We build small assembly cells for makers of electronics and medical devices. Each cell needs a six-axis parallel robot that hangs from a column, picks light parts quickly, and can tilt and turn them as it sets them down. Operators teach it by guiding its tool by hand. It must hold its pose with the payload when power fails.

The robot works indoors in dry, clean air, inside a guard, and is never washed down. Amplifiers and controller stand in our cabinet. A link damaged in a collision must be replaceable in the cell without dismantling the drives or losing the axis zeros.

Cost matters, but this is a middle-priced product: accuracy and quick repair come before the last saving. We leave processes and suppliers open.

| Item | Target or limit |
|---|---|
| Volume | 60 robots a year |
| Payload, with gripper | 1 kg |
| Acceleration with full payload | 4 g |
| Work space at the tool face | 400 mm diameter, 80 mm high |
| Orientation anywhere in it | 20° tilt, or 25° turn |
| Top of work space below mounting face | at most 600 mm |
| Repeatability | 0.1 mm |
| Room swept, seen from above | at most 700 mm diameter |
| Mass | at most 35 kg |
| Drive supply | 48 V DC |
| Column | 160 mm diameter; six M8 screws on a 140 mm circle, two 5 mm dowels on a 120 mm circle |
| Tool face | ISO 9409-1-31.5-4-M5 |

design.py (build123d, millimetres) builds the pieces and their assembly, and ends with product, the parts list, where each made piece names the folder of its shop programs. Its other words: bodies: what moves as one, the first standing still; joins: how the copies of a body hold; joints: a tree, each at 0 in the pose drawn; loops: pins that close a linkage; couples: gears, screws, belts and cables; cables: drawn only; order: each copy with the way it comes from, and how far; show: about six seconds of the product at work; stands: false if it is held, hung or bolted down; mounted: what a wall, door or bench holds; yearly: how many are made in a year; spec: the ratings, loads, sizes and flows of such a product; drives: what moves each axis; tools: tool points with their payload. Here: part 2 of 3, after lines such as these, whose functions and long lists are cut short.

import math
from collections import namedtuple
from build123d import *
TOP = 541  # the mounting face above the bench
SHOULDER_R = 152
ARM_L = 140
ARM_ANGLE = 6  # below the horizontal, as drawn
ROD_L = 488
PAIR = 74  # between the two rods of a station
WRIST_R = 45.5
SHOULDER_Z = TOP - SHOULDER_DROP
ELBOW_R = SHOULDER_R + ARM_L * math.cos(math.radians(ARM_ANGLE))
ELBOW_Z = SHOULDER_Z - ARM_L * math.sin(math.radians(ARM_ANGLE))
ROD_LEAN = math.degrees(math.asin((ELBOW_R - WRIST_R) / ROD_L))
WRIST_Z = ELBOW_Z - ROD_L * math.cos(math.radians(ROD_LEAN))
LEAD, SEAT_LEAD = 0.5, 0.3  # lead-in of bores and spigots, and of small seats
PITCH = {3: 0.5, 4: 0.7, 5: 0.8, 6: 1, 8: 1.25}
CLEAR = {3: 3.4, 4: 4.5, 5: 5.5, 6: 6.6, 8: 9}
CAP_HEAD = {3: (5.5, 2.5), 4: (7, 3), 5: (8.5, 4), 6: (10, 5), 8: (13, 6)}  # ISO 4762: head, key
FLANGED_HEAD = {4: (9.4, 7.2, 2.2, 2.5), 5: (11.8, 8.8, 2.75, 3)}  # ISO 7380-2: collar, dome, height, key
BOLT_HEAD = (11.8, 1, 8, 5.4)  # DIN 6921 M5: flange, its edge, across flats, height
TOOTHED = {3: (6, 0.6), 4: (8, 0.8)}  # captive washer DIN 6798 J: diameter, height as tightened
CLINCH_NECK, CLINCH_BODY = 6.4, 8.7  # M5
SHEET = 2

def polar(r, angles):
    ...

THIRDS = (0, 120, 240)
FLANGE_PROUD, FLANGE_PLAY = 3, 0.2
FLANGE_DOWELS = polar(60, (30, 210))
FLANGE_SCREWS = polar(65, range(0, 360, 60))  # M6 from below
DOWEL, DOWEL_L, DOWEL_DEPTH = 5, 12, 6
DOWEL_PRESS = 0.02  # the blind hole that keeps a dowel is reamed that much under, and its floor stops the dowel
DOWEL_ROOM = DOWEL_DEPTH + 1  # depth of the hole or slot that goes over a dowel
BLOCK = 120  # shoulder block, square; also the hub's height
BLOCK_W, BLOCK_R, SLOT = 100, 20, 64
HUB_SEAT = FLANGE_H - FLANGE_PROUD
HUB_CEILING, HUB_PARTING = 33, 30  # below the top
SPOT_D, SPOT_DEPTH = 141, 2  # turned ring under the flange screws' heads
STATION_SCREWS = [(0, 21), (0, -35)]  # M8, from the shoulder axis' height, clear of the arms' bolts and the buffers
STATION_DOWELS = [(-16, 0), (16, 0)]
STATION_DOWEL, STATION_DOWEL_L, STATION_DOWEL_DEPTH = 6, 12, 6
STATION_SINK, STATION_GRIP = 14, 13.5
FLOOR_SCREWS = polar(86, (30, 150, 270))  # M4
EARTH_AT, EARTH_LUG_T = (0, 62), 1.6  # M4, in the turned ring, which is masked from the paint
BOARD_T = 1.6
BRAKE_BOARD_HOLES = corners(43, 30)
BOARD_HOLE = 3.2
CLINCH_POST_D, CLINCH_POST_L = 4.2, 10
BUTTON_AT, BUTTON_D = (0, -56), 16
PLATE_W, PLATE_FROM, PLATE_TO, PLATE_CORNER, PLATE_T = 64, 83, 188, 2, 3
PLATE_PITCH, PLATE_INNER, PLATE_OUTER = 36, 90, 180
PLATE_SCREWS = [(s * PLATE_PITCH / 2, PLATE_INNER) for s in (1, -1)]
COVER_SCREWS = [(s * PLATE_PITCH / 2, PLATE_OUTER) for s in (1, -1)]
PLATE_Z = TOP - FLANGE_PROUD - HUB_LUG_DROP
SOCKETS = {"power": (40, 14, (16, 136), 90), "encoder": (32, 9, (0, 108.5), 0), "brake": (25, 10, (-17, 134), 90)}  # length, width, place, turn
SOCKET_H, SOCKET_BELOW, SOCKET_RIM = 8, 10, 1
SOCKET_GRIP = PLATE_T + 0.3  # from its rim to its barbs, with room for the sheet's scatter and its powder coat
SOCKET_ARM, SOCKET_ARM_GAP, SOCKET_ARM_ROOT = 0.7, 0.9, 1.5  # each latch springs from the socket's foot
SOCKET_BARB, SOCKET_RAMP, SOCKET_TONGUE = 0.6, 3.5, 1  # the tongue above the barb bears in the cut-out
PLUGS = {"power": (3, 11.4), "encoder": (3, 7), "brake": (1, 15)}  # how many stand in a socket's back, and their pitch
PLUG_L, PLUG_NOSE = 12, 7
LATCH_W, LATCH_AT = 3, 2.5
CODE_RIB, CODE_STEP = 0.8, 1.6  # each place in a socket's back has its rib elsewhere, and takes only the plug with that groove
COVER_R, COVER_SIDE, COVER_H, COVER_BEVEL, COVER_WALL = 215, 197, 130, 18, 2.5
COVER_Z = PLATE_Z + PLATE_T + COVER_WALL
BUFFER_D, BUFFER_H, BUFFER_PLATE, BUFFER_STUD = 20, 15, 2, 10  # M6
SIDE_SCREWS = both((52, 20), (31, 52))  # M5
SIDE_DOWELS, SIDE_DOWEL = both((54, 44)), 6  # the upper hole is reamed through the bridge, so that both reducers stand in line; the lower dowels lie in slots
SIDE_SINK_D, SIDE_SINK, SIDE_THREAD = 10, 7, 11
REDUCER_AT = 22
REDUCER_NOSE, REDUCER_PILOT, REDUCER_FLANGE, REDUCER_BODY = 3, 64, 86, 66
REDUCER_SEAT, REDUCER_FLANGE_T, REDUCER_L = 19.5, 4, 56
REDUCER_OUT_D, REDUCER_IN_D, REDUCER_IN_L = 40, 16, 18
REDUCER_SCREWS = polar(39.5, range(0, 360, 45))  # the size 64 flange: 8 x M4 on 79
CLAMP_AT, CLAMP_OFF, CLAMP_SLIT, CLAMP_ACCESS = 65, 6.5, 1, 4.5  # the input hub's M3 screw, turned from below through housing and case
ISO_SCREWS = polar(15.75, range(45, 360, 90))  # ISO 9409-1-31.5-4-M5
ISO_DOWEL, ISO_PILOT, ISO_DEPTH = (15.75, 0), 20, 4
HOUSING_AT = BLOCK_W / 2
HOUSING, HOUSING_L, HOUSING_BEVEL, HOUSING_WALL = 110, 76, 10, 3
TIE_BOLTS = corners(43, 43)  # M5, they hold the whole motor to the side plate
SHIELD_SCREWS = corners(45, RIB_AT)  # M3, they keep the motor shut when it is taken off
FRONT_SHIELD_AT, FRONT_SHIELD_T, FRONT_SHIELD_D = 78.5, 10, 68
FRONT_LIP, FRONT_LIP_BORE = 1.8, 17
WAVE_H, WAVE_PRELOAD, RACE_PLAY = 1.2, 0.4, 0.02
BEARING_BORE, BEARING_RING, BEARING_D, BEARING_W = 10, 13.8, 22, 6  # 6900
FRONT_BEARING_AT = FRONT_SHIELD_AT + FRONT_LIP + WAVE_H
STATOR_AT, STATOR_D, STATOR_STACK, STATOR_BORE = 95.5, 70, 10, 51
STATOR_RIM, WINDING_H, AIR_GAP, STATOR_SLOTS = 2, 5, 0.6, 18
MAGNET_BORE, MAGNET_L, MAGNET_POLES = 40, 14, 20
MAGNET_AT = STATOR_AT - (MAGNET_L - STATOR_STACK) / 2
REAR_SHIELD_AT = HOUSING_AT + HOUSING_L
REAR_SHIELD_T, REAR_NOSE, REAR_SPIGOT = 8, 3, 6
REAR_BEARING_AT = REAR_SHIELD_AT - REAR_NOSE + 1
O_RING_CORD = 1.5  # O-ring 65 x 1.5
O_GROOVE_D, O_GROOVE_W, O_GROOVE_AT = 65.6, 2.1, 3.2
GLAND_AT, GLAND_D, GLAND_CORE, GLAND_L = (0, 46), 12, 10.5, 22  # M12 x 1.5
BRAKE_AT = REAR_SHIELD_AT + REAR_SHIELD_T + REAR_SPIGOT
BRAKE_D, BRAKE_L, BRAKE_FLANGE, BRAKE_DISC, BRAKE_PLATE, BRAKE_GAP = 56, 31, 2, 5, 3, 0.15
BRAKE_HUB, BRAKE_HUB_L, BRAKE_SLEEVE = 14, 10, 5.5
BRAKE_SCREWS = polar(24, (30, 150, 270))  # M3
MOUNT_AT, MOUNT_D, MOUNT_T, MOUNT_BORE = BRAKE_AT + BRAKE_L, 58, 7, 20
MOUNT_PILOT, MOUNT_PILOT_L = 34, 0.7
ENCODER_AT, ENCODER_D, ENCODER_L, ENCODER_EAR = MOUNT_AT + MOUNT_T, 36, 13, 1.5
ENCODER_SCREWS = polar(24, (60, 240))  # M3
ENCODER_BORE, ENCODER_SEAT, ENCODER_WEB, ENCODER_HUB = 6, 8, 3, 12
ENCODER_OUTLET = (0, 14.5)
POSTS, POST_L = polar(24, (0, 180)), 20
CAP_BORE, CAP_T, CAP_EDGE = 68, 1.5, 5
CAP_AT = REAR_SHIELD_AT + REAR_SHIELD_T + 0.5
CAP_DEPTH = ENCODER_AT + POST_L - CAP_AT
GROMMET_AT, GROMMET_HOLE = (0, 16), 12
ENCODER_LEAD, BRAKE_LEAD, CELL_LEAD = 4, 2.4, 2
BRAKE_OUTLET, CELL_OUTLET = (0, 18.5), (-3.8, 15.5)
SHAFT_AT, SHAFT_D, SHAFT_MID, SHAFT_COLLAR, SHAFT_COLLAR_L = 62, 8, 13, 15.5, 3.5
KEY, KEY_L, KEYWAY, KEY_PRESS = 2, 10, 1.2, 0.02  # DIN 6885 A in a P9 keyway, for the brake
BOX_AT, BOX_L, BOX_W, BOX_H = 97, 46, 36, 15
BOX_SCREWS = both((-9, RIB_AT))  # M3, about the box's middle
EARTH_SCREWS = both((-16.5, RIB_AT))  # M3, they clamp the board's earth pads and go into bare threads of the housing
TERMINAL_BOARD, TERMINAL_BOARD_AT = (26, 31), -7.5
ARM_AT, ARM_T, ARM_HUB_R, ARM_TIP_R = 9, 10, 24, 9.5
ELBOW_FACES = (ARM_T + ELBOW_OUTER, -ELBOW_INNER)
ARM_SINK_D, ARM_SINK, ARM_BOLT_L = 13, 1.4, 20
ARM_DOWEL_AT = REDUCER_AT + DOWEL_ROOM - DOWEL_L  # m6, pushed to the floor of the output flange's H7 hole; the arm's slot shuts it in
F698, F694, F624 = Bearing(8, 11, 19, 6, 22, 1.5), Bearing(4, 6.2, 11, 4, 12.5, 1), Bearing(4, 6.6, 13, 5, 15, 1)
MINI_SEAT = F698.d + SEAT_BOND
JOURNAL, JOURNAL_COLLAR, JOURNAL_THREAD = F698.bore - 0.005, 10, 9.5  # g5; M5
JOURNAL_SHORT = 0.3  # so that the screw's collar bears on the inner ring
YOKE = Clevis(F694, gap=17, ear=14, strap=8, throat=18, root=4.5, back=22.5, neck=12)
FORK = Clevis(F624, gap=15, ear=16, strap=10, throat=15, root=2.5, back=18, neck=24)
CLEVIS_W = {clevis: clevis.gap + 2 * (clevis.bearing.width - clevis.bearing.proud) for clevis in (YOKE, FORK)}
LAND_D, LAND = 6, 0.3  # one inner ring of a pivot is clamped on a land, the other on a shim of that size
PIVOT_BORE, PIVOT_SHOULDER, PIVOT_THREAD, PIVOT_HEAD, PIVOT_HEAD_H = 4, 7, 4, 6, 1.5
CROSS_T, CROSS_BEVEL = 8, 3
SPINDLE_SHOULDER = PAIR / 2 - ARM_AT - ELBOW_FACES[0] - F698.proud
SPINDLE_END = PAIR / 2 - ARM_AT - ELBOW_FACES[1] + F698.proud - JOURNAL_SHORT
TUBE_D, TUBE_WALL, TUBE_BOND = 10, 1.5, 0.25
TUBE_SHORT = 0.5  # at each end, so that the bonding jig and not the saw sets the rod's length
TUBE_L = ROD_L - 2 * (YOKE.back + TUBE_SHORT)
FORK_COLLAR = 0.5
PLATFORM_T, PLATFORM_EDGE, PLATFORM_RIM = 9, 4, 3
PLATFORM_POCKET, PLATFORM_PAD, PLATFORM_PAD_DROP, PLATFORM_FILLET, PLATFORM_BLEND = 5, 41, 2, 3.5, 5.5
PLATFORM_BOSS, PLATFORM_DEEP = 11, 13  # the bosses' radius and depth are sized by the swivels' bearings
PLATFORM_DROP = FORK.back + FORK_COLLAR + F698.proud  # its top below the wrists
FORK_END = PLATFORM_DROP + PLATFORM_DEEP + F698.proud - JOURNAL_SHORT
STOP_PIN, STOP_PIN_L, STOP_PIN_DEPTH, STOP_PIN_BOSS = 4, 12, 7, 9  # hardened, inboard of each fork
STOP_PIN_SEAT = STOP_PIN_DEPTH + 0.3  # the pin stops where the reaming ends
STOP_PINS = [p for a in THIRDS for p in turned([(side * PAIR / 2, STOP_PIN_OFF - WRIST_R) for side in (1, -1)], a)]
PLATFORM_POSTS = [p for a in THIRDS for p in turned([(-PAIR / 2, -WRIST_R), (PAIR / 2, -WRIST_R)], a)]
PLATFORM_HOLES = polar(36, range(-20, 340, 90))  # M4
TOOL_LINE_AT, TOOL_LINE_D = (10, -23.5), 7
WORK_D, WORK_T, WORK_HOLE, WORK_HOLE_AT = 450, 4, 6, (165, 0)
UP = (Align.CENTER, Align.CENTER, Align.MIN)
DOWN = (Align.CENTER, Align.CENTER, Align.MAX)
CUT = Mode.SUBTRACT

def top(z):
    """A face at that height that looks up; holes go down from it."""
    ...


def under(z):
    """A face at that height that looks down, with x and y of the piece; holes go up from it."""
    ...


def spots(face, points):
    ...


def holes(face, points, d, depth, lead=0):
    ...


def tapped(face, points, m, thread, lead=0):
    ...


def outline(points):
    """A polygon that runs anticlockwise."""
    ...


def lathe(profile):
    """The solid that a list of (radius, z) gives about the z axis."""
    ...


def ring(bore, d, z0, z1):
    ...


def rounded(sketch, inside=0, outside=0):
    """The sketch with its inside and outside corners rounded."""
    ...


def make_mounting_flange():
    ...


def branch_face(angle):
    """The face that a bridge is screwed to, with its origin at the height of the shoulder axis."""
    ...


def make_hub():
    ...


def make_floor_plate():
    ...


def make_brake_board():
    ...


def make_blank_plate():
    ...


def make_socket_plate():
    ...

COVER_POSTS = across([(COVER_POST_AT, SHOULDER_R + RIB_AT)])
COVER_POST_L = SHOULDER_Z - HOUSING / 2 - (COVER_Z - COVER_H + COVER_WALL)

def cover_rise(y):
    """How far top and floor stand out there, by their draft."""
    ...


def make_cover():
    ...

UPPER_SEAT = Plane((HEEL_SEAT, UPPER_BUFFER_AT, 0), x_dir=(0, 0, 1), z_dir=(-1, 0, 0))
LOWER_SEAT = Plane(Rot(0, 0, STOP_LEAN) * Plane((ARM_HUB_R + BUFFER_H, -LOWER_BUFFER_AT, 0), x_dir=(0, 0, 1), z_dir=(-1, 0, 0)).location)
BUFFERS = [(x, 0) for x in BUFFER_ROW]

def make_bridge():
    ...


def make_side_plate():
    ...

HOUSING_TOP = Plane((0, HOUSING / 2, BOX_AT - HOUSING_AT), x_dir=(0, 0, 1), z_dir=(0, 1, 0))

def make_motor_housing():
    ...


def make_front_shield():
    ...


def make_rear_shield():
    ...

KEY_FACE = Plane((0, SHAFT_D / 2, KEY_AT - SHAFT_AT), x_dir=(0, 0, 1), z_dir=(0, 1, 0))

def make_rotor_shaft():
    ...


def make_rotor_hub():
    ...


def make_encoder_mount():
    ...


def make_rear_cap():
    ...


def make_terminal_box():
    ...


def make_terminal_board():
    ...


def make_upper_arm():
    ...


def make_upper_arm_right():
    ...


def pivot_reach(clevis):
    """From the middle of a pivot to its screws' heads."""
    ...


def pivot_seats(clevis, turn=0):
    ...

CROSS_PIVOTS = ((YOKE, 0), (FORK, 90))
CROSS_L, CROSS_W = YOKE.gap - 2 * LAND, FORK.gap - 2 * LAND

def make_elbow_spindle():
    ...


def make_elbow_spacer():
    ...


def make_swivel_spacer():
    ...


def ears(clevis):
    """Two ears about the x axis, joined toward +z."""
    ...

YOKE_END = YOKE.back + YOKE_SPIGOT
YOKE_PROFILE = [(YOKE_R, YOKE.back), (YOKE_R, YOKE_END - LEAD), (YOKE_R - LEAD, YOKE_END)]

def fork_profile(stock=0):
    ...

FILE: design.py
def make_rod_yoke():
    with BuildPart() as yoke:
        add(ears(YOKE))
        add(lathe([(0, YOKE.back), *YOKE_PROFILE, (0, YOKE_END)]))
    return yoke.part


def make_swivel_fork():
    with BuildPart() as fork:
        add(ears(FORK))
        add(lathe([(0, FORK.back), *fork_profile(), (0, FORK_END)]))
        tapped(top(FORK_END), [(0, 0)], 5, JOURNAL_THREAD)
    return fork.part


def make_rod_tube():
    with BuildPart() as tube:
        with BuildSketch():
            Circle(TUBE_D / 2)
            Circle(TUBE_D / 2 - TUBE_WALL, mode=CUT)
        extrude(amount=TUBE_L)
    return tube.part


def make_cross():
    with BuildPart() as cross:
        with BuildSketch():
            Rectangle(CROSS_L, CROSS_W)
            chamfer(vertices(), CROSS_BEVEL)
        extrude(amount=CROSS_T / 2, both=True)
        for clevis, turn in CROSS_PIVOTS:
            pivot_seats(clevis, turn)
    return cross.part


def platform_tray():
    with BuildSketch() as tray:
        outline(PLATFORM_POSTS)
        offset(amount=PLATFORM_EDGE - PLATFORM_RIM, kind=Kind.INTERSECTION)
        with Locations(*PLATFORM_POSTS):
            Circle(PLATFORM_BOSS, mode=CUT)
        for k, pin in enumerate(STOP_PINS):  # a rib from the rim carries each stop pin
            (x, y), = polar(STOP_PIN_BOSS, [THIRDS[k // 2] + (210 if k % 2 else -30)])
            SlotCenterPoint((pin[0] + x, pin[1] + y), pin, STOP_PIN_BOSS, mode=CUT)
    return rounded(tray.sketch, outside=PLATFORM_FILLET)


def make_platform():
    with BuildSketch() as plan:
        outline(PLATFORM_POSTS)
        offset(amount=PLATFORM_EDGE, kind=Kind.INTERSECTION)
        with Locations(*PLATFORM_POSTS):
            Circle(PLATFORM_BOSS)
    with BuildPart() as platform:
        extrude(rounded(plan.sketch, PLATFORM_BLEND), PLATFORM_T, dir=(0, 0, -1))
        extrude(platform_tray(), PLATFORM_POCKET, dir=(0, 0, -1), mode=CUT)
        with Locations((0, 0, -PLATFORM_PAD_DROP)):
            Cylinder(PLATFORM_PAD / 2, PLATFORM_T - PLATFORM_PAD_DROP, align=DOWN)
        with spots(top(-PLATFORM_T), PLATFORM_POSTS):
            Cylinder(PLATFORM_BOSS, PLATFORM_DEEP - PLATFORM_T, align=DOWN)
        face = under(-PLATFORM_T)  # tool face, ISO 9409-1-31.5-4-M5
        holes(face, [(0, 0)], ISO_PILOT, ISO_DEPTH, LEAD)
        for points, d in ((ISO_SCREWS, 5), ([ISO_DOWEL], DOWEL), (PLATFORM_HOLES, 4), ([TOOL_LINE_AT], TOOL_LINE_D)):
            holes(face, points, d, PLATFORM_T)
        for side in (under(-PLATFORM_DEEP), top(0)):
            holes(side, PLATFORM_POSTS, MINI_SEAT, PLATFORM_DEEP, SEAT_LEAD)
        holes(top(0), STOP_PINS, STOP_PIN - DOWEL_PRESS, STOP_PIN_SEAT, SEAT_LEAD)
    return platform.part


def make_work_plate():
    with BuildPart() as plate:
        with BuildSketch():
            Circle(WORK_D / 2)
            with Locations(WORK_HOLE_AT):
                Circle(WORK_HOLE / 2, mode=CUT)
        extrude(amount=WORK_T)
    return plate.part


# ================================================================ bought parts
def hexagon(face, af, depth, mode=Mode.ADD):
    with BuildSketch(face) as section:
        RegularPolygon(af / 2, 6, major_radius=False)
    extrude(section.sketch, depth, mode=mode)


def shank(m, length):
    tip = min(0.12 * m, 0.6)
    return [(0, -length), (m / 2 - tip, -length), (m / 2, tip - length)]


def make_cap_screw(m, length):
    head, key = CAP_HEAD[m]
    with BuildPart() as screw:
        add(lathe([*shank(m, length), (m / 2, 0), (head / 2, 0), (head / 2, 0.9 * m), (head / 2 - 0.09 * m, m), (0, m)]))
        hexagon(top(m), key, -0.55 * m, CUT)
    return screw.part


def make_toothed_screw(m, length):
    washer, height = TOOTHED[m]
    with BuildPart() as screw:
        with Locations((0, 0, height)):
            add(make_cap_screw(m, length))
        Cylinder(washer / 2, height, align=UP)
    return screw.part


def make_button_screw(length):
    with BuildPart() as screw:
        add(lathe([*shank(3, length), (1.5, 0), (2.85, 0), (2.85, 0.25), (2.6, 0.66), (2, 1.25), (1.2, 1.65), (0, 1.65)]))
        hexagon(top(1.65), 2, -1.1, CUT)
    return screw.part


def make_flanged_screw(m, length):
    collar, dome, height, key = FLANGED_HEAD[m]
    with BuildPart() as screw:
        add(lathe([*shank(m, length), (m / 2, 0), (collar / 2, 0), (collar / 2, 0.2 * m), (dome / 2, 0.2 * m), (0.4 * dome, 0.75 * height), (0.65 * key, height), (0, height)]))
        hexagon(top(height), key, -0.65 * height, CUT)
    return screw.part


def make_flange_bolt(length):
    flange, edge, af, height = BOLT_HEAD
    with BuildPart() as bolt:
        hexagon(top(0), af, height)
        add(lathe([(0, 0), (af, 0), (af, height - 0.3 * af), (0.475 * af, height), (0, height)]), mode=Mode.INTERSECT)
        add(lathe([*shank(5, length), (2.5, 0), (flange / 2, 0), (flange / 2, edge), (af / 2 - 0.2, 2 * edge), (0, 2 * edge)]))
    return bolt.part


def make_countersunk_screw(length):
    with BuildPart() as screw:
        add(lathe([*shank(3, length), (1.5, -1.86), (3.36, 0), (0, 0)]))
        hexagon(top(0), 2, -1.3, CUT)
    return screw.part


def make_pivot_screw():
    r, head = (PIVOT_BORE - 0.005) / 2, PIVOT_HEAD / 2
    with BuildPart() as screw:
        add(lathe([*shank(3, PIVOT_SHOULDER + PIVOT_THREAD), (1.5, -PIVOT_SHOULDER), (r - 0.1, -PIVOT_SHOULDER), (r, 0.1 - PIVOT_SHOULDER), (r, 0), (head, 0),
                   (head, PIVOT_HEAD_H - 0.3), (head - 0.3, PIVOT_HEAD_H), (0, PIVOT_HEAD_H)]))
        hexagon(top(PIVOT_HEAD_H), 2, -PIVOT_HEAD_H - 0.3, CUT)
    return screw.part


def make_pivot_shim():
    return ring(PIVOT_BORE + 0.05, LAND_D, 0, LAND)


def make_buffer_pad():
    with BuildPart() as pad:
        with Locations((0, 0, BUFFER_PLATE)):
            Cylinder(BUFFER_D / 2, BUFFER_H - BUFFER_PLATE, align=UP)
    return pad.part


def make_buffer_stud():
    return lathe([*shank(6, BUFFER_STUD), (3, 0), (BUFFER_D / 2, 0), (BUFFER_D / 2, BUFFER_PLATE), (0, BUFFER_PLATE)])


def make_dowel(d, length):
    c = d / 10
    return lathe([(0, 0), (d / 2 - c, 0), (d / 2, c), (d / 2, length - c), (d / 2 - c, length), (0, length)])


def make_clinch_nut():
    return lathe([(2.5, -0.9), (CLINCH_NECK / 2, -0.9), (CLINCH_NECK / 2, 0), (CLINCH_BODY / 2, 0), (CLINCH_BODY / 2, 2), (2.5, 2)])


def make_clinch_post():
    return ring(3, CLINCH_POST_D, 0, CLINCH_POST_L)


def make_post(m, af, length, stud):
    relief = 1.5 * PITCH[m]
    with BuildPart() as post:
        Cylinder(0.59 * af, length, align=UP)
        chamfer(post.edges().filter_by(GeomType.CIRCLE), 0.08 * af)
        with BuildSketch():
            RegularPolygon(af / 2, 6, major_radius=False, rotation=30)
        extrude(amount=length, mode=Mode.INTERSECT)
        holes(top(length), [(0, 0)], m, stud)
        Cylinder(m / 2 - 0.65 * PITCH[m], relief, align=DOWN)
        with Locations((0, 0, -relief)):
            Cylinder(m / 2, stud - relief, align=DOWN)
        chamfer(post.edges().group_by(Axis.Z)[0], 0.6 * PITCH[m])
    return post.part


def ball_row(land, middle, width, play=0):
    """The balls and their cage as one plain ring, which runs in the inner ring's raceway."""
    return ring(land - width / 6 - 2 * play, land + 1, middle - width / 4 - play, middle + width / 4 + play)


def make_bearing_inner():
    with BuildPart() as inner:
        add(ring(BEARING_BORE, BEARING_RING, 0, BEARING_W))
        add(ball_row(BEARING_RING, BEARING_W / 2, BEARING_W, RACE_PLAY), mode=CUT)
    return inner.part


def make_bearing_outer():
    with BuildPart() as outer:
        add(ring(BEARING_RING + 0.1, BEARING_D, 0, BEARING_W))
        add(ball_row(BEARING_RING, BEARING_W / 2, BEARING_W))
        for face in (top(BEARING_W), under(0)):  # shields
            holes(face, [(0, 0)], BEARING_D - 3, 0.3)
    return outer.part


def make_flanged_inner(size):
    bore, land, _, width, _, proud = size
    with BuildPart() as inner:
        add(ring(bore, land, proud - width, proud))
        add(ball_row(land, proud - width / 2, width, RACE_PLAY), mode=CUT)
    return inner.part


def make_flanged_outer(size):
    _, land, d, width, flange, proud = size
    with BuildPart() as outer:
        add(ring(land + 0.1, d, proud - width, 0))
        add(ring(land + 0.1, flange, 0, proud))
        add(ball_row(land, proud - width / 2, width))
        for face in (top(proud), under(proud - width)):  # shields
            holes(face, [(0, 0)], d - 1.6, 0.3)
    return outer.part


def make_wave_washer():
    def crest(radius):
        return Edge.make_spline([(x, y, (WAVE_H + WAVE_PRELOAD - 0.3) / 2 * (1 + math.cos(math.radians(30 * i)))) for i, (x, y) in enumerate(polar(radius, range(0, 360, 10)))], periodic=True)

    with BuildPart() as washer:
        extrude(Face.make_surface_from_curves(crest(8.9), crest(10.8)), amount=0.3, dir=(0, 0, 1))
    return washer.part


def make_key():
    with BuildPart() as key:
        with BuildSketch():
            SlotOverall(KEY_L, KEY)
        extrude(amount=KEY)
    return key.part


REDUCER_SEAL, REDUCER_RACE = (52, REDUCER_NOSE + 5), (58, REDUCER_SEAT + 1)  # diameter, and where it ends
REDUCER_CARRIER, REDUCER_IN_AT = 54, REDUCER_L - REDUCER_IN_L
CLAMP_SEAT, CLAMP_L = 4, 10
CLAMP_FACE = Plane((CLAMP_OFF, -CLAMP_SEAT, CLAMP_AT - REDUCER_AT), x_dir=(1, 0, 0), z_dir=(0, -1, 0))


def make_reducer_case():
    (seal, z1), (race, z2), web = REDUCER_SEAL, REDUCER_RACE, REDUCER_L - 8
    with BuildPart() as case:
        add(lathe([(seal / 2, REDUCER_NOSE), (REDUCER_PILOT / 2 - LEAD, REDUCER_NOSE), (REDUCER_PILOT / 2, REDUCER_NOSE + LEAD), (REDUCER_PILOT / 2, REDUCER_SEAT), (REDUCER_FLANGE / 2, REDUCER_SEAT),
                   (REDUCER_FLANGE / 2, REDUCER_SEAT + REDUCER_FLANGE_T), (REDUCER_BODY / 2, REDUCER_SEAT + REDUCER_FLANGE_T), (REDUCER_BODY / 2, REDUCER_L - LEAD), (REDUCER_BODY / 2 - LEAD, REDUCER_L),
                   (REDUCER_IN_D / 2 + 0.03, REDUCER_L), (REDUCER_IN_D / 2 + 0.03, web), (REDUCER_CARRIER / 2 + 1, web), (REDUCER_CARRIER / 2 + 1, z2), (race / 2, z2), (race / 2, z1), (seal / 2, z1)]))
        holes(under(REDUCER_SEAT), REDUCER_SCREWS, CLEAR[4], REDUCER_FLANGE_T)
        holes(CLAMP_FACE.offset(REDUCER_BODY / 2), [(0, 0)], CLAMP_ACCESS, REDUCER_BODY / 2)
    return case.part


def make_reducer_seal():
    return ring(REDUCER_OUT_D + 0.04, REDUCER_SEAL[0], REDUCER_NOSE, REDUCER_SEAL[1])


def make_reducer_bearing():
    return ring(REDUCER_OUT_D + 0.04, REDUCER_RACE[0], REDUCER_SEAL[1], REDUCER_RACE[1])


def make_reducer_output():
    z, end = REDUCER_RACE[1] + 0.03, REDUCER_IN_AT - 0.5
    with BuildPart() as output:
        add(lathe([(0, 0), (REDUCER_OUT_D / 2, 0), (REDUCER_OUT_D / 2, z), (REDUCER_CARRIER / 2, z), (REDUCER_CARRIER / 2, end), (0, end)]))
        holes(under(0), [(0, 0)], ISO_PILOT, ISO_DEPTH, LEAD)
        holes(under(0), [ISO_DOWEL], DOWEL, DOWEL_ROOM, LEAD)
        tapped(under(0), ISO_SCREWS, 5, 10)
    return output.part


def make_reducer_input():
    with BuildPart() as sleeve:
        add(ring(0, REDUCER_IN_D, REDUCER_IN_AT, REDUCER_L))
        add(ring(0, 2 * REDUCER_IN_D, REDUCER_IN_AT, REDUCER_L - 8.03))
        holes(top(REDUCER_L), [(0, 0)], SHAFT_D, REDUCER_IN_L, LEAD)
        with Locations((0, 0, REDUCER_IN_AT)):
            Box(REDUCER_IN_D, CLAMP_SLIT, REDUCER_IN_L, align=(Align.MIN, Align.CENTER, Align.MIN), mode=CUT)
        holes(CLAMP_FACE.offset(REDUCER_IN_D), [(0, 0)], 6, REDUCER_IN_D)
        holes(CLAMP_FACE, [(0, 0)], CLEAR[3], CLAMP_SEAT)
        holes(CLAMP_FACE, [(0, 0)], 3, CLAMP_L + 2)
    return sleeve.part


def make_stator():
    with BuildPart() as stack:
        add(ring(STATOR_BORE, STATOR_D, 0, STATOR_STACK))
        with PolarLocations(STATOR_BORE / 2, STATOR_SLOTS):
            Box(2.4, 1.2, STATOR_STACK, align=UP, mode=CUT)
    return stack.part


WINDING_D, WINDING_BORE = STATOR_D - 2 * STATOR_RIM, STATOR_BORE + 2.6


def make_windings():
    with BuildPart() as windings:
        add(ring(WINDING_BORE, WINDING_D, -WINDING_H, 0))
        add(ring(WINDING_BORE, WINDING_D, STATOR_STACK, STATOR_STACK + WINDING_H))
        ends = windings.edges().filter_by(GeomType.CIRCLE).group_by(Axis.Z)
        chamfer(ends[0] + ends[-1], 0.3 * WINDING_H)
        with Locations((0, 0, -WINDING_H), (0, 0, STATOR_STACK + WINDING_H)):
            with PolarLocations((WINDING_D + WINDING_BORE) / 4, STATOR_SLOTS):
                Box(8, 1, 1.5 * WINDING_H, mode=CUT)
    return windings.part


def make_magnet_ring():
    r = STATOR_BORE / 2 - AIR_GAP
    with BuildPart() as rotor:
        with Locations((0, 0, STATOR_STACK / 2)):
            Cylinder(r, MAGNET_L)
            Cylinder(MAGNET_BORE / 2, MAGNET_L, mode=CUT)
            with PolarLocations(r, MAGNET_POLES):
                Box((r - MAGNET_BORE / 2) * 1.1, 0.5, MAGNET_L, mode=CUT)
    return rotor.part


BRAKE_COIL = BRAKE_FLANGE + BRAKE_DISC + BRAKE_PLATE + BRAKE_GAP


def make_brake_body():
    with BuildPart() as body:
        add(ring(BRAKE_HUB + 1, BRAKE_D, BRAKE_COIL, BRAKE_L))
        add(ring(BRAKE_HUB + 1, BRAKE_D, 0, BRAKE_FLANGE))
        with spots(top(0), BRAKE_SCREWS):
            Cylinder(BRAKE_SLEEVE / 2, BRAKE_L, align=UP)
        holes(top(BRAKE_L), [(0, 0)], MOUNT_PILOT, 0.8)
        holes(top(BRAKE_L), BRAKE_SCREWS, BOARD_HOLE, BRAKE_L)
    return body.part


def make_brake_armature():
    with BuildPart() as plate:
        add(ring(BRAKE_HUB + 1, BRAKE_D - 1, BRAKE_FLANGE + BRAKE_DISC, BRAKE_COIL - BRAKE_GAP))
        holes(top(BRAKE_COIL), BRAKE_SCREWS, BRAKE_SLEEVE + 0.1, BRAKE_COIL)
    return plate.part


def make_brake_disc():
    with BuildPart() as disc:
        add(ring(0, 2 * math.hypot(*BRAKE_SCREWS[0]) - BRAKE_SLEEVE - 2, BRAKE_FLANGE, BRAKE_FLANGE + BRAKE_DISC))
        add(ring(0, BRAKE_HUB, BRAKE_FLANGE, BRAKE_FLANGE + BRAKE_HUB_L))
        Cylinder(SHAFT_D / 2, BRAKE_L, align=UP, mode=CUT)
        Box(KEY, SHAFT_D / 2 + 1, BRAKE_L, align=(Align.CENTER, Align.MIN, Align.MIN), mode=CUT)
    return disc.part


def make_encoder_body():
    with BuildPart() as body:
        Cylinder(ENCODER_D / 2, ENCODER_L, align=UP)
        with BuildSketch():
            SlotCenterToCenter(math.dist(*ENCODER_SCREWS), 8, rotation=math.degrees(math.atan2(*ENCODER_SCREWS[0][::-1])))
        extrude(amount=ENCODER_EAR)
        holes(top(ENCODER_L), [(0, 0)], ENCODER_HUB + 0.06, ENCODER_L)
        holes(top(ENCODER_EAR), ENCODER_SCREWS, BOARD_HOLE, ENCODER_EAR)
    return body.part


def make_encoder_hub():
    with BuildPart() as hub:
        add(ring(CLEAR[3], ENCODER_HUB, 0, ENCODER_SEAT + ENCODER_WEB))
        holes(under(0), [(0, 0)], ENCODER_BORE, ENCODER_SEAT)
    return hub.part


def make_o_ring():
    with BuildPart() as seal:
        Torus((O_GROOVE_D + O_RING_CORD) / 2, O_RING_CORD / 2)
    return seal.part


def make_gland():
    with BuildPart() as gland:
        add(lathe([(3.25, -8), (GLAND_D / 2, -8), (GLAND_D / 2, 5.5), (8.4, 5.5), (8.4, 16), (6, GLAND_L), (3.25, GLAND_L)]))
        hexagon(top(0), 15, 3.5)
        holes(top(GLAND_L), [(0, 0)], 6.5, GLAND_L)
    return gland.part


def make_grommet():
    r = GROMMET_HOLE / 2
    with BuildPart() as grommet:  # a tapered barb snaps through the cap
        add(lathe([(0, -CAP_T - 2), (r - 0.5, -CAP_T - 2), (r + 0.7, -CAP_T - 0.4), (r + 0.7, -CAP_T), (r + 0.2, -CAP_T), (r + 0.2, 0), (r + 2, 0), (r + 2, 1.2), (r + 1.2, 2), (0, 2)]))
        for (x, y), d in ((ENCODER_OUTLET, ENCODER_LEAD), (BRAKE_OUTLET, BRAKE_LEAD), (CELL_OUTLET, CELL_LEAD)):  # it grips each lead
            holes(top(2), [(x - GROMMET_AT[0], y - GROMMET_AT[1])], d, CAP_T + 4)
    return grommet.part


def plug_nose(kind):
    """Length and width of what enters the socket's back."""
    return PLUGS[kind][1] - 1.3, SOCKETS[kind][1] - 2 * SOCKET_RIM - 2


def plug_row(kind):
    count, pitch = PLUGS[kind]
    return [((n - (count - 1) / 2) * pitch, 0) for n in range(count)]


def code_at(kind, place):
    """Where the coding rib of that place in a socket stands, on the side away from the latch."""
    return (place - (PLUGS[kind][0] - 1) / 2) * CODE_STEP, -plug_nose(kind)[1] / 2


def make_plug(kind, place=0):
    """A lead's plug, grooved for its own place; its latch snaps into a window in the socket's side."""
    length, width = plug_nose(kind)
    with BuildPart() as plug:
        Box(length, width, PLUG_NOSE - 0.2, align=UP)
        with Locations(code_at(kind, place)):
            Box(CODE_RIB + 0.2, 2 * CODE_RIB + 0.2, PLUG_NOSE, align=UP, mode=CUT)
        Box(length + 1, width + 2, PLUG_L, align=DOWN)
        with BuildSketch(Plane.YZ):
            outline([(width / 2 + 1 + y, z) for y, z in ((0, -10), (1.3, -10), (1.3, LATCH_AT + 2), (0.3, LATCH_AT + 2), (-0.5, LATCH_AT + 0.4), (-0.5, LATCH_AT), (0.6, LATCH_AT), (0.6, -8), (0, -8))])
        extrude(amount=LATCH_W / 2, both=True)
    return plug.part


def make_socket(kind, ways):
    """A keyed feed-through socket with two rows of contacts; a latch at each end snaps under the plate."""
    length, width = SOCKETS[kind][:2]
    body_l, body_w = length - 2 * SOCKET_RIM, width - 2 * SOCKET_RIM
    wall, root, tip = SOCKET_ARM + SOCKET_ARM_GAP, SOCKET_ARM_ROOT - SOCKET_BELOW, SOCKET_TONGUE - SOCKET_GRIP
    latch = [(-wall, -SOCKET_BELOW), (-LEAD, -SOCKET_BELOW), (0, root), (0, -SOCKET_GRIP - SOCKET_RAMP), (SOCKET_BARB, -SOCKET_GRIP - 0.5), (SOCKET_BARB, -SOCKET_GRIP),
             (0, -SOCKET_GRIP), (0, tip), (-SOCKET_ARM, tip), (-SOCKET_ARM, root), (-wall, root)]
    with BuildPart() as socket:
        Box(length, width, SOCKET_H, align=UP)
        Box(body_l - 2 * wall, body_w, SOCKET_BELOW, align=DOWN)
        for end in (1, -1):
            with BuildSketch(Plane.XZ):
                outline([(end * (body_l / 2 + x), z) for x, z in latch])
            extrude(amount=body_w / 4, both=True)
        with Locations((0, 0, SOCKET_H)):
            with GridLocations(2 * (body_l - 2) / ways, body_w / 2, ways // 2, 2):
                Box(body_w / 2 - 1.5, body_w / 2 - 1.5, SOCKET_H - 2, align=DOWN, mode=CUT)
        with Locations((body_l / 4, width / 2, SOCKET_H)):  # key
            Box(1.5, 1, SOCKET_H - 2, align=DOWN, mode=CUT)
        for place, (x, y) in enumerate(plug_row(kind)):
            with Locations((x, y, -SOCKET_BELOW)):
                Box(*(side + 0.1 for side in plug_nose(kind)), PLUG_NOSE, align=UP, mode=CUT)
                with Locations(code_at(kind, place)):
                    Box(CODE_RIB, 2 * CODE_RIB, PLUG_NOSE, align=UP)
                with Locations((0, 0, LATCH_AT)):
                    Box(LATCH_W + 0.4, width, 2.2, align=(Align.CENTER, Align.MIN, Align.MIN), mode=CUT)
    return socket.part


def make_button():
    with BuildPart() as button:
        add(lathe([(0, 2.3), (6, 2.3), (6, 2), (8.2, 2), (9, 1.2), (9, 0), (BUTTON_D / 2, 0), (BUTTON_D / 2, -15), (7, -15), (7, -26), (0, -26)]))
        with Locations(*[(x, 0, -26) for x in (-4, 4)]):
            Box(0.5, 2.8, 7, align=DOWN)
    return button.part


def make_button_nut():
    with BuildPart() as nut:
        hexagon(top(-SHEET), 18, -3)
        holes(top(-SHEET), [(0, 0)], BUTTON_D, 3)
    return nut.part


def make_earth_lug():
    with BuildPart() as lug:
        with BuildSketch():
            SlotCenterPoint((2, 0), (4, 0), 8)
            Circle(2.15, mode=CUT)
        extrude(amount=EARTH_LUG_T)
        with BuildSketch(Plane.YZ.offset(7)):
            with Locations((0, 2.2)):
                Circle(2.1)
        extrude(amount=7)
    return lug.part


# ================================================================ places
LEGS = [(angle, side) for angle in THIRDS for side in (1, -1)]
FLIP = Rot(180, 0, 0)


def frame(angle, origin, x_dir, z_dir):
    return Rot(0, 0, angle) * Plane(origin, x_dir=x_dir, z_dir=z_dir).location


def on(places, z=0, points=((0, 0),), turn=Location()):
    """At each of the places, the points at that height."""
    return [place * Pos(x, y, z) * turn for place in places for x, y in points]


def ends(places, halves, turn=0):
    """At each place, so far out on the plus and the minus side of its x axis (0) or y axis (90), facing outward."""
    return [place * Rot(0, 0, turn + side) * Rot(0, 90, 0) * Pos(0, 0, half) for place in places for side, half in zip((0, 180), halves)]


def pivots(places, clevis, turn=0):
    return ends(places, [pivot_reach(clevis)] * 2, turn)


def shims(places, clevis, turn=0):
    return ends(places, [clevis.gap / 2 - LAND], turn)


AXIS = (0, -SHOULDER_R, SHOULDER_Z)
ARM_WAY = (0, *polar(1, [180 + ARM_ANGLE])[0])
PIN_WAY, ROD_WAY = [(0, *p) for p in polar(1, [ROD_LEAN, ROD_LEAN - 90])]
HUB = [Pos(0, 0, TOP - FLANGE_PROUD)]
FLOOR = [HUB[0] * Pos(0, 0, -BLOCK - SHEET)]
BRANCHES = [HUB[0] * branch_face(angle).location for angle in THIRDS]
LOBES = [Rot(0, 0, angle) for angle in (0, 240, 120)]  # the last one has the blank plate
BRIDGES = [frame(angle, AXIS, (0, 1, 0), (1, 0, 0)) for angle in THIRDS]
SIDES = [frame(angle, AXIS, (0, 1, 0), (side, 0, 0)) for angle, side in LEGS]
MOTORS = [frame(angle, AXIS, (0, side, 0), (side, 0, 0)) for angle, side in LEGS]

BOXES = [place * Pos(0, 0, HOUSING_AT) * HOUSING_TOP.location for place in MOTORS]
ARMS = [frame(angle, AXIS, ARM_WAY, (side, 0, 0)) for angle, side in LEGS]
SPINDLES = [frame(angle, (side * PAIR / 2, -ELBOW_R, ELBOW_Z), PIN_WAY, (-side, 0, 0)) for angle, side in LEGS]
RODS = [frame(angle, (side * PAIR / 2, -ELBOW_R, ELBOW_Z), PIN_WAY, ROD_WAY) for angle, side in LEGS]
YOKES = [p for place in RODS for p in (place, place * Pos(0, 0, ROD_L) * FLIP)]
CROSSES = on(RODS, ROD_L)
FORKS = [frame(angle, (side * PAIR / 2, -WRIST_R, WRIST_Z), (1, 0, 0), (0, 0, -1)) for angle, side in LEGS]
ELBOW_BEARINGS = [p for place in ARMS for p in (place * Pos(ARM_L, 0, ARM_AT + ELBOW_FACES[0]), place * Pos(ARM_L, 0, ARM_AT + ELBOW_FACES[1]) * FLIP)]
SWIVEL_BEARINGS = [p for place in FORKS for p in (place * Pos(0, 0, PLATFORM_DROP) * FLIP, place * Pos(0, 0, PLATFORM_DROP + PLATFORM_DEEP))]
YOKE_BEARINGS, FORK_BEARINGS = [ends(places, [CLEVIS_W[clevis] / 2] * 2) for places, clevis in ((YOKES, YOKE), (FORKS, FORK))]
PLATFORM = [Pos(0, 0, WRIST_Z - PLATFORM_DROP)]
ROTOR_BEARINGS = [place * Pos(0, 0, z) for place in MOTORS for z in (FRONT_BEARING_AT, REAR_BEARING_AT)]
BUFFER_SEATS = on([place * seat.location for place in BRIDGES for seat in (UPPER_SEAT, LOWER_SEAT)], 0, BUFFERS)
EARTH = on(HUB, SPOT_DEPTH - HUB_CEILING, [EARTH_AT], FLIP)


def sockets(kind):
    return on(LOBES[:2], PLATE_Z + PLATE_T, [SOCKETS[kind][2]], Rot(0, 0, SOCKETS[kind][3]))


def plugs(kind, place=0):
    return on(sockets(kind), -SOCKET_BELOW, [plug_row(kind)[place]])


def each(piece, places):
    return [place * piece for place in places]


if __name__ == "__main__":
    assembly = Compound(children=[
        *each(make_hub(), HUB),  # Hub
        *each(make_mounting_flange(), on(HUB, -HUB_SEAT)),  # Mounting flange
        *each(make_dowel(DOWEL, DOWEL_L), on(HUB, -HUB_SEAT - DOWEL_DEPTH, FLANGE_DOWELS)),  # Flange dowel
        *each(make_cap_screw(6, 20), on(HUB, SPOT_DEPTH - HUB_CEILING, FLANGE_SCREWS, FLIP)),  # Flange screw
        *each(make_floor_plate(), FLOOR),  # Floor plate
        *each(make_toothed_screw(4, 10), on(FLOOR, 0, FLOOR_SCREWS, FLIP)),  # Floor screw
        *each(make_clinch_post(), on(FLOOR, 0, BRAKE_BOARD_HOLES)),  # Board post
        *each(make_brake_board(), on(FLOOR, CLINCH_POST_L)),  # Brake board
        *each(make_cap_screw(3, 8), on(FLOOR, CLINCH_POST_L + BOARD_T, BRAKE_BOARD_HOLES)),  # Board screw
        *each(make_button(), on(FLOOR, 0, [BUTTON_AT], FLIP)),  # Release button
        *each(make_button_nut(), on(FLOOR, 0, [BUTTON_AT], FLIP)),  # Button nut
        *each(make_earth_lug(), on(EARTH, turn=Rot(0, 0, 90))),  # Earth lug
        *each(make_toothed_screw(4, 10), on(EARTH, EARTH_LUG_T)),  # Earth screw
        *each(make_socket_plate(), on(LOBES[:2], PLATE_Z)),  # Socket plate
        *each(make_blank_plate(), on(LOBES[2:], PLATE_Z)),  # Blank plate
        *each(make_socket("power", 12), sockets("power")),  # Power socket
        *each(make_socket("encoder", 18), sockets("encoder")),  # Encoder socket
        *each(make_socket("brake", 8), sockets("brake")),  # Brake socket
        *each(make_plug("power"), plugs("power")),  # Power plug
        *each(make_plug("power", 1), plugs("power", 1)),  # Power plug B
        *each(make_plug("power", 2), plugs("power", 2)),  # Power plug C
        *each(make_plug("encoder"), plugs("encoder")),  # Encoder plug
        *each(make_plug("encoder", 1), plugs("encoder", 1)),  # Encoder plug B
        *each(make_plug("encoder", 2), plugs("encoder", 2)),  # Encoder plug C
        *each(make_plug("brake"), plugs("brake")),  # Brake plug
        *each(make_clinch_nut(), on(LOBES, PLATE_Z, COVER_SCREWS, FLIP)),  # Cover nut
        *each(make_cap_screw(5, 10), on(LOBES, PLATE_Z + PLATE_T, PLATE_SCREWS)),  # Plate screw
        *each(make_cover(), on(LOBES, COVER_Z)),  # Cover
        *each(make_cap_screw(5, 8), on(LOBES, COVER_Z + cover_rise(PLATE_OUTER - 3), COVER_SCREWS)),  # Cover screw
        *each(make_post(4, 7, COVER_POST_L, 8), on(LOBES, SHOULDER_Z - HOUSING / 2, COVER_POSTS, FLIP)),  # Cover post
        *each(make_flanged_screw(4, 8), on(LOBES, COVER_Z - COVER_H - cover_rise(COVER_POSTS[0][1] - 3.5), COVER_POSTS, FLIP)),  # Cover floor screw
        *each(make_bridge(), BRIDGES),  # Bridge
        *each(make_buffer_pad(), BUFFER_SEATS),  # Buffer pad
        *each(make_buffer_stud(), BUFFER_SEATS),  # Buffer stud
        *each(make_dowel(STATION_DOWEL, STATION_DOWEL_L), on(BRANCHES, -STATION_DOWEL_DEPTH, STATION_DOWELS)),  # Station dowel
        *each(make_cap_screw(8, 25), on(BRANCHES, STATION_GRIP, STATION_SCREWS)),  # Station screw
        *each(make_side_plate(), on(SIDES, SLOT / 2)),  # Side plate
        *each(make_dowel(SIDE_DOWEL, DOWEL_L), on(SIDES, SLOT / 2 - DOWEL_DEPTH, SIDE_DOWELS)),  # Side dowel
        *each(make_cap_screw(5, 20), on(SIDES, HOUSING_AT - SIDE_SINK, SIDE_SCREWS)),  # Side screw
        *each(make_reducer_case(), on(MOTORS, REDUCER_AT)),  # Reducer case
        *each(make_reducer_seal(), on(MOTORS, REDUCER_AT)),  # Reducer lip seal
        *each(make_reducer_bearing(), on(MOTORS, REDUCER_AT)),  # Reducer output bearing
        *each(make_reducer_output(), on(ARMS, REDUCER_AT)),  # Reducer output
        *each(make_reducer_input(), on(MOTORS, REDUCER_AT)),  # Reducer input
        *each(make_cap_screw(3, CLAMP_L), on(MOTORS, REDUCER_AT, turn=CLAMP_FACE.location)),  # Reducer clamp screw
        *each(make_cap_screw(4, 12), on(MOTORS, REDUCER_AT + REDUCER_SEAT + REDUCER_FLANGE_T, REDUCER_SCREWS)),  # Reducer screw
        *each(make_motor_housing(), on(MOTORS, HOUSING_AT)),  # Motor housing
        *each(make_front_shield(), on(MOTORS, FRONT_SHIELD_AT)),  # Front shield
        *each(make_wave_washer(), on(MOTORS, FRONT_SHIELD_AT + FRONT_LIP)),  # Wave washer
        *each(make_bearing_outer(), ROTOR_BEARINGS),  # Rotor bearing outer
        *each(make_bearing_inner(), ROTOR_BEARINGS),  # Rotor bearing inner
        *each(make_stator(), on(MOTORS, STATOR_AT)),  # Stator
        *each(make_windings(), on(MOTORS, STATOR_AT)),  # Stator windings
        *each(make_magnet_ring(), on(MOTORS, STATOR_AT)),  # Magnet ring
        *each(make_rotor_hub(), on(MOTORS, MAGNET_AT)),  # Rotor hub
        *each(make_rotor_shaft(), on(MOTORS, SHAFT_AT)),  # Rotor shaft
        *each(make_key(), on(MOTORS, SHAFT_AT, turn=KEY_FACE.offset(-KEYWAY).location)),  # Key
        *each(make_rear_shield(), on(MOTORS, REAR_SHIELD_AT)),  # Rear shield
        *each(make_cap_screw(3, 16), on(MOTORS, REAR_SHIELD_AT + REAR_SHIELD_T, SHIELD_SCREWS)),  # Shield screw
        *each(make_cap_screw(5, 100), on(MOTORS, REAR_SHIELD_AT + REAR_SHIELD_T, TIE_BOLTS)),  # Tie bolt
        *each(make_gland(), on(MOTORS, REAR_SHIELD_AT + REAR_SHIELD_T, [GLAND_AT])),  # Cable gland
        *each(make_o_ring(), on(MOTORS, REAR_SHIELD_AT + REAR_SHIELD_T + O_GROOVE_AT)),  # Cap seal
        *each(make_brake_body(), on(MOTORS, BRAKE_AT)),  # Brake body
        *each(make_brake_armature(), on(MOTORS, BRAKE_AT)),  # Brake armature
        *each(make_brake_disc(), on(MOTORS, BRAKE_AT)),  # Brake disc
        *each(make_encoder_mount(), on(MOTORS, MOUNT_AT)),  # Encoder mount
        *each(make_cap_screw(3, 45), on(MOTORS, ENCODER_AT, BRAKE_SCREWS)),  # Brake screw
        *each(make_encoder_body(), on(MOTORS, ENCODER_AT)),  # Encoder body
        *each(make_encoder_hub(), on(MOTORS, ENCODER_AT)),  # Encoder hub
        *each(make_cap_screw(3, 6), on(MOTORS, ENCODER_AT + ENCODER_EAR, ENCODER_SCREWS)),  # Encoder screw
        *each(make_cap_screw(3, 8), on(MOTORS, ENCODER_AT + ENCODER_SEAT + ENCODER_WEB)),  # Centre bolt
        *each(make_post(3, 5.5, POST_L, 6), on(MOTORS, ENCODER_AT, POSTS)),  # Cap post
        *each(make_rear_cap(), on(MOTORS, CAP_AT)),  # Rear cap
        *each(make_grommet(), on(MOTORS, CAP_AT + CAP_DEPTH + CAP_T, [GROMMET_AT])),  # Grommet
        *each(make_button_screw(6), on(MOTORS, CAP_AT + CAP_DEPTH + CAP_T, POSTS)),  # Cap screw
        *each(make_terminal_board(), on(BOXES, 0, [(TERMINAL_BOARD_AT, 0)])),  # Terminal board
        *each(make_toothed_screw(3, 8), on(BOXES, BOARD_T, EARTH_SCREWS)),  # Motor earth screw
        *each(make_terminal_box(), BOXES),  # Terminal box
        *each(make_countersunk_screw(20), on(BOXES, BOX_H - 0.04, BOX_SCREWS)),  # Box screw
        *each(make_upper_arm(), on(ARMS[1::2], ARM_AT)),  # Upper arm
        *each(make_upper_arm_right(), on(ARMS[::2], ARM_AT)),  # Upper arm right
        *each(make_dowel(DOWEL, DOWEL_L), on(ARMS, ARM_DOWEL_AT, [ISO_DOWEL])),  # Arm dowel
        *each(make_flange_bolt(ARM_BOLT_L), on(ARMS, ARM_AT + ARM_SINK, ISO_SCREWS, FLIP)),  # Arm screw
        *each(make_flanged_outer(F698), ELBOW_BEARINGS),  # Elbow bearing outer
        *each(make_flanged_inner(F698), ELBOW_BEARINGS),  # Elbow bearing inner
        *each(make_elbow_spindle(), SPINDLES),  # Elbow spindle
        *each(make_elbow_spacer(), on(SPINDLES, SPINDLE_SHOULDER + F698.width)),  # Elbow spacer
        *each(make_flanged_screw(5, 8), on(SPINDLES, SPINDLE_END + JOURNAL_SHORT)),  # Spindle screw
        *each(make_pivot_screw(), pivots(SPINDLES, YOKE)),  # Elbow pivot
        *each(make_pivot_shim(), shims(SPINDLES, YOKE)),  # Elbow pivot shim
        *each(make_rod_yoke(), YOKES),  # Rod yoke
        *each(make_flanged_outer(F694), YOKE_BEARINGS),  # Yoke bearing outer
        *each(make_flanged_inner(F694), YOKE_BEARINGS),  # Yoke bearing inner
        *each(make_rod_tube(), on(RODS, YOKE.back + TUBE_SHORT)),  # Rod tube
        *each(make_cross(), CROSSES),  # Cross
        *each(make_pivot_screw(), [p for cross in CROSSES for pivot in CROSS_PIVOTS for p in pivots([cross], *pivot)]),  # Wrist pivot
        *each(make_pivot_shim(), [p for cross in CROSSES for pivot in CROSS_PIVOTS for p in shims([cross], *pivot)]),  # Wrist pivot shim
        *each(make_swivel_fork(), FORKS),  # Swivel fork
        *each(make_flanged_outer(F624), FORK_BEARINGS),  # Fork bearing outer
        *each(make_flanged_inner(F624), FORK_BEARINGS),  # Fork bearing inner
        *each(make_flanged_outer(F698), SWIVEL_BEARINGS),  # Swivel bearing outer
        *each(make_flanged_inner(F698), SWIVEL_BEARINGS),  # Swivel bearing inner
        *each(make_swivel_spacer(), on(FORKS, FORK.back + FORK_COLLAR + F698.width)),  # Swivel spacer
        *each(make_flanged_screw(5, 8), on(FORKS, FORK_END + JOURNAL_SHORT)),  # Fork screw
        *each(make_platform(), PLATFORM),  # Platform
        *each(make_dowel(STOP_PIN, STOP_PIN_L), on(PLATFORM, -STOP_PIN_DEPTH, STOP_PINS)),  # Stop pin
        Pos(0, 0, 0) * make_work_plate(),  # Work plate-1
    ])


# ================================================================ product
def copies(name, group=0, count=1):
    """The copies of a piece in one leg, station or cover, counted from 0."""
    return [f"{name}-{group * count + n + 1}" for n in range(count)]


def at(place, x=0, y=0, z=0):
    return [round(v, 4) for v in (place * Pos(x, y, z)).position]


def way(place, x=0, y=0, z=1):
    return [round(v, 6) for v in (place * Pos(x, y, z)).position - place.position]


def made(name, material, finish):
    return {name: {"folder": name.lower().replace(" ", "_"), "material": material, "finish": finish}}


def bought(what, *names, **more):
    return {name: {"bought": what, **more} for name in names}


def thread(d, pitch, start, end, male=False):
    return {"male": male, "d": d, "pitch": pitch, "from": list(start), "to": list(end)}


def screw_thread(m, length, plain=0):
    return [thread(m, PITCH[m], (0, 0, -plain), (0, 0, -plain - length), True)]


ANODISED = "#383736 anodised aluminium"
DARK, PINK, CYAN, CREAM, BLACK = "#383736 paint", "#d482cf plastic", "#86e6e0 paint", "#f1eac4 paint", "blackened steel"
ALU, HARD_ALU, SHEET_ALU = "aluminium 6061-T6", "aluminium 7075-T6", "aluminium 5052-H32"
REDUCER = "planetary reducer 64, flange output, clamp hub for a shaft of 8, 20:1, 1 arcmin, 40 N m"
MOTOR = "frameless torque motor 70 x 10, bore 40, 0.75 N m"
BRAKE = "spring-applied brake 1 N m, 24 V 9 W, bore 8, 56 x 31, flange"
ENCODER = "multi-turn absolute encoder 36 x 13, hollow shaft 6, 23 bit, 5 V"
MINI = "flanged ball bearing F698ZZ, 8 x 19 x 6"
YOKE_PIVOT = "flanged ball bearing F694ZZ, 4 x 11 x 4"
FORK_PIVOT = "flanged ball bearing F624ZZ, 4 x 13 x 5"
BUFFER = "urethane stop buffer 20 x 15, 90 Shore A, stud M6 x 10"
BUTTON = "panel push button 16 mm, momentary, flush, 3 A"
PLUG_NAMES = {kind: [f"{kind.title()} plug{code}" for code in ("", " B", " C")[:count]] for kind, (count, _) in PLUGS.items()}

PIECES = {
    **made("Hub", "aluminium A356", DARK),
    **made("Mounting flange", "steel C45", CREAM),
    **made("Floor plate", SHEET_ALU, DARK),
    **made("Brake board", "FR4", "green plastic"),
    **made("Socket plate", ALU, CYAN),
    **made("Blank plate", ALU, CYAN),
    **made("Cover", "ABS", PINK),
    **made("Bridge", ALU, ANODISED),
    **made("Side plate", ALU, "#484742 anodised aluminium"),
    **made("Motor housing", "aluminium 6063-T6", ANODISED),
    **made("Front shield", ALU, "aluminium"),
    **made("Rear shield", ALU, ANODISED),
    **made("Rotor shaft", "alloy steel 42CrMo4", "steel"),
    **made("Rotor hub", HARD_ALU, "aluminium"),
    **made("Encoder mount", ALU, "aluminium"),
    **made("Rear cap", "aluminium 3003-H14", ANODISED),
    **made("Terminal box", ALU, ANODISED),
    **made("Terminal board", "FR4", "green plastic"),
    **made("Upper arm", HARD_ALU, "aluminium"),
    **made("Upper arm right", HARD_ALU, "aluminium"),
    **made("Elbow spindle", "alloy steel 42CrMo4", "nickel"),
    **made("Rod yoke", HARD_ALU, "#6c6b70 anodised aluminium"),
    **made("Rod tube", HARD_ALU, "#77767c anodised aluminium"),
    **made("Cross", "stainless steel 303", "stainless steel"),
    **made("Swivel fork", "alloy steel 42CrMo4", "phosphated grey steel"),
    **made("Platform", ALU, "aluminium"),
    **made("Elbow spacer", HARD_ALU, "aluminium"),
    **made("Swivel spacer", HARD_ALU, "aluminium"),
    **bought("round table plate 450 x 4", "Work plate", material="acrylic", finish="#cfd0ef plastic", grams=750, prop=True),  # no part of the robot: the user's own, over which it works
    **bought("ISO2338 5x12", "Flange dowel", "Arm dowel"),
    **bought("ISO2338 6x12", "Station dowel", "Side dowel"),
    **bought("hardened dowel pin 4 m6 x 12, steel, ISO 8734", "Stop pin", material="hardened steel, 60 HRC", finish="ground steel", grams=1.18),
    # Every screw in metal but those with toothed washers or a locking patch is set with medium thread locker, which is not listed as a join
    **{name: {"bought": f"ISO4762 {size}", "finish": BLACK} for name, size in {
        "Flange screw": "M6x20", "Board screw": "M3x8", "Plate screw": "M5x10",
        "Station screw": "M8x25", "Side screw": "M5x20", "Reducer screw": "M4x12", "Tie bolt": "M5x100", "Brake screw": "M3x45", "Encoder screw": "M3x6", "Centre bolt": "M3x8",
        "Shield screw": "M3x16"}.items()},
    **bought("hex flange bolt M5 x 20, class 10.9, zinc flake, DIN 6921", "Arm screw", material="steel, class 10.9", finish="zinc steel", grams=5.4, threads=screw_thread(5, ARM_BOLT_L - 1.6, 1.6)),
    **bought("self-sealing button head screw M3 x 6", "Cap screw", material="stainless steel 304", finish="stainless steel", grams=0.5, threads=screw_thread(3, 6)),
    **bought("socket cap screw M4 x 10 with a captive toothed washer", "Floor screw", "Earth screw", material="alloy steel", finish="zinc steel", grams=2.1, threads=screw_thread(4, 10 - TOOTHED[4][1])),
    **bought("socket cap screw M3 x 8 with a captive toothed washer", "Motor earth screw", material="alloy steel", finish="zinc steel", grams=0.9, threads=screw_thread(3, 8 - TOOTHED[3][1])),
    **bought("flanged button head screw M5 x 8, 10.9, locking patch", "Spindle screw", "Fork screw", material="alloy steel", finish=BLACK, grams=2.4, threads=screw_thread(5, 8)),
    # The covers' screws bear on ABS: they go in dry, and are tightened to 0.3 N m over their patches' running torque
    **bought("socket cap screw M5 x 8, 12.9, locking patch", "Cover screw", material="alloy steel", finish=BLACK, grams=3.1, threads=screw_thread(5, 8)),
    **bought("flanged button head screw M4 x 8, 10.9, locking patch", "Cover floor screw", material="alloy steel", finish=BLACK, grams=1.5, threads=screw_thread(4, 8)),
    **bought("ISO10642 M3x20", "Box screw", finish=DARK),
    **bought("ground shoulder screw 4 g5 x 7, M3 x 4, low head 6 x 1.5, 12.9, locking patch", "Elbow pivot", "Wrist pivot", material="alloy steel", finish=BLACK, grams=1.2,
             threads=screw_thread(3, PIVOT_THREAD, PIVOT_SHOULDER)),
    **bought("precision shim ring 4 x 6 x 0.3, from a set in steps of 0.01", "Elbow pivot shim", "Wrist pivot shim", material="hardened stainless steel", finish="bright steel", grams=0.04),
    **bought(BUFFER, "Buffer pad", material="TPU", finish="black rubber", grams=4.9),
    **bought(BUFFER, "Buffer stud", material="mild steel S235", finish="zinc steel", grams=7, threads=screw_thread(6, BUFFER_STUD)),
    **bought("STANDOFF M3x10", "Board post"),
    **bought("CLINCH M5", "Cover nut"),
    **bought("male-female hexagon standoff M3 x 20 + 6, 5.5 across flats, brass", "Cap post", material="brass", finish="brass", grams=4.45,
             threads=[thread(3, 0.5, (0, 0, 0), (0, 0, -6), True), thread(3, 0.5, (0, 0, POST_L), (0, 0, POST_L - 6))]),
    **bought("hexagon spacer M4 x 12 with a stud of 8, 7 across flats, brass", "Cover post", material="brass", finish="brass", grams=4.2,
             threads=[thread(4, 0.7, (0, 0, 0), (0, 0, -8), True), thread(4, 0.7, (0, 0, COVER_POST_L), (0, 0, COVER_POST_L - 8))]),
    **bought("parallel key DIN6885 A 2 x 2 x 10, steel C45", "Key", material="steel C45", finish="bright steel", grams=0.3),
    **bought("wave spring washer for bearing 608, 21.6 x 17.8 x 0.3, 30 N", "Wave washer", material="spring steel", finish="bright steel", grams=0.28, flexible=True),
    **bought("BEARING 6900", "Rotor bearing outer", "Rotor bearing inner"),
    **bought(MINI, "Elbow bearing outer", "Swivel bearing outer", material="bearing steel", finish="bright steel", grams=6.6),
    **bought(MINI, "Elbow bearing inner", "Swivel bearing inner", material="bearing steel", finish="bright steel", grams=1.8),
    **bought(YOKE_PIVOT, "Yoke bearing outer", material="bearing steel", finish="bright steel", grams=1.5),
    **bought(YOKE_PIVOT, "Yoke bearing inner", material="bearing steel", finish="bright steel", grams=0.45),
    **bought(FORK_PIVOT, "Fork bearing outer", material="bearing steel", finish="bright steel", grams=2.7),
    **bought(FORK_PIVOT, "Fork bearing inner", material="bearing steel", finish="bright steel", grams=0.7),
    **bought(REDUCER, "Reducer case", material="alloy steel", finish=BLACK, grams=560),
    **bought(REDUCER, "Reducer lip seal", material="rubber NBR", finish="black rubber", grams=8),
    **bought(REDUCER, "Reducer output bearing", material="bearing steel", finish="bright steel", grams=110),
    **bought(REDUCER, "Reducer output", material="alloy steel", finish="bright steel", grams=380, threads=[thread(5, 0.8, (x, y, 0), (x, y, 10)) for x, y in ISO_SCREWS]),
    **bought(REDUCER, "Reducer input", material="alloy steel", finish="bright steel", grams=60,
             threads=[thread(3, 0.5, at(CLAMP_FACE.location, z=-CLAMP_SEAT - CLAMP_SLIT / 2), at(CLAMP_FACE.location, z=-CLAMP_L - 2))]),
    **bought(REDUCER, "Reducer clamp screw", material="alloy steel", finish=BLACK, grams=0.9, threads=screw_thread(3, CLAMP_L)),
    **bought(MOTOR, "Stator", material="laminated silicon steel", finish="steel", grams=89.2),
    **bought(MOTOR, "Stator windings", material="copper, potted", finish="copper", grams=102.9),
    **bought(MOTOR, "Magnet ring", material="steel ring with neodymium magnets", finish="nickel", grams=71.6),
    **bought(BRAKE, "Brake body", material="mild steel S235", finish="zinc steel", grams=290),
    **bought(BRAKE, "Brake armature", material="mild steel S235", finish="nitrided grey steel", grams=51),
    **bought(BRAKE, "Brake disc", material="steel hub, aluminium disc with linings", finish="black linings", grams=25),
    **bought(ENCODER, "Encoder body", material="aluminium and plastic", finish="black plastic", grams=28),
    **bought(ENCODER, "Encoder hub", material="stainless steel", finish="bright steel", grams=8),
    **bought("ORING 65x1.5", "Cap seal", material="rubber NBR"),
    **bought("GLAND M12", "Cable gland"),
    **bought("slit three-lead grommet for leads of 4, 2.4 and 2, to fit a hole of 12 in a 1.5 mm wall", "Grommet", material="rubber", finish="black rubber", grams=0.8, flexible=True),
    **bought("snap-in feed-through socket, keyed, 12 ways at 5.7 pitch, 60 V 23 A", "Power socket", material="PA6", finish="#3c3c3c plastic", grams=16),
    **bought("snap-in feed-through socket, keyed, 18 ways, 50 V 1 A", "Encoder socket", material="PA6", finish="#3c3c3c plastic", grams=6),
    **bought("snap-in feed-through socket, keyed, 8 ways at 3 pitch, 60 V 8 A", "Brake socket", material="PA6", finish="#3c3c3c plastic", grams=5),
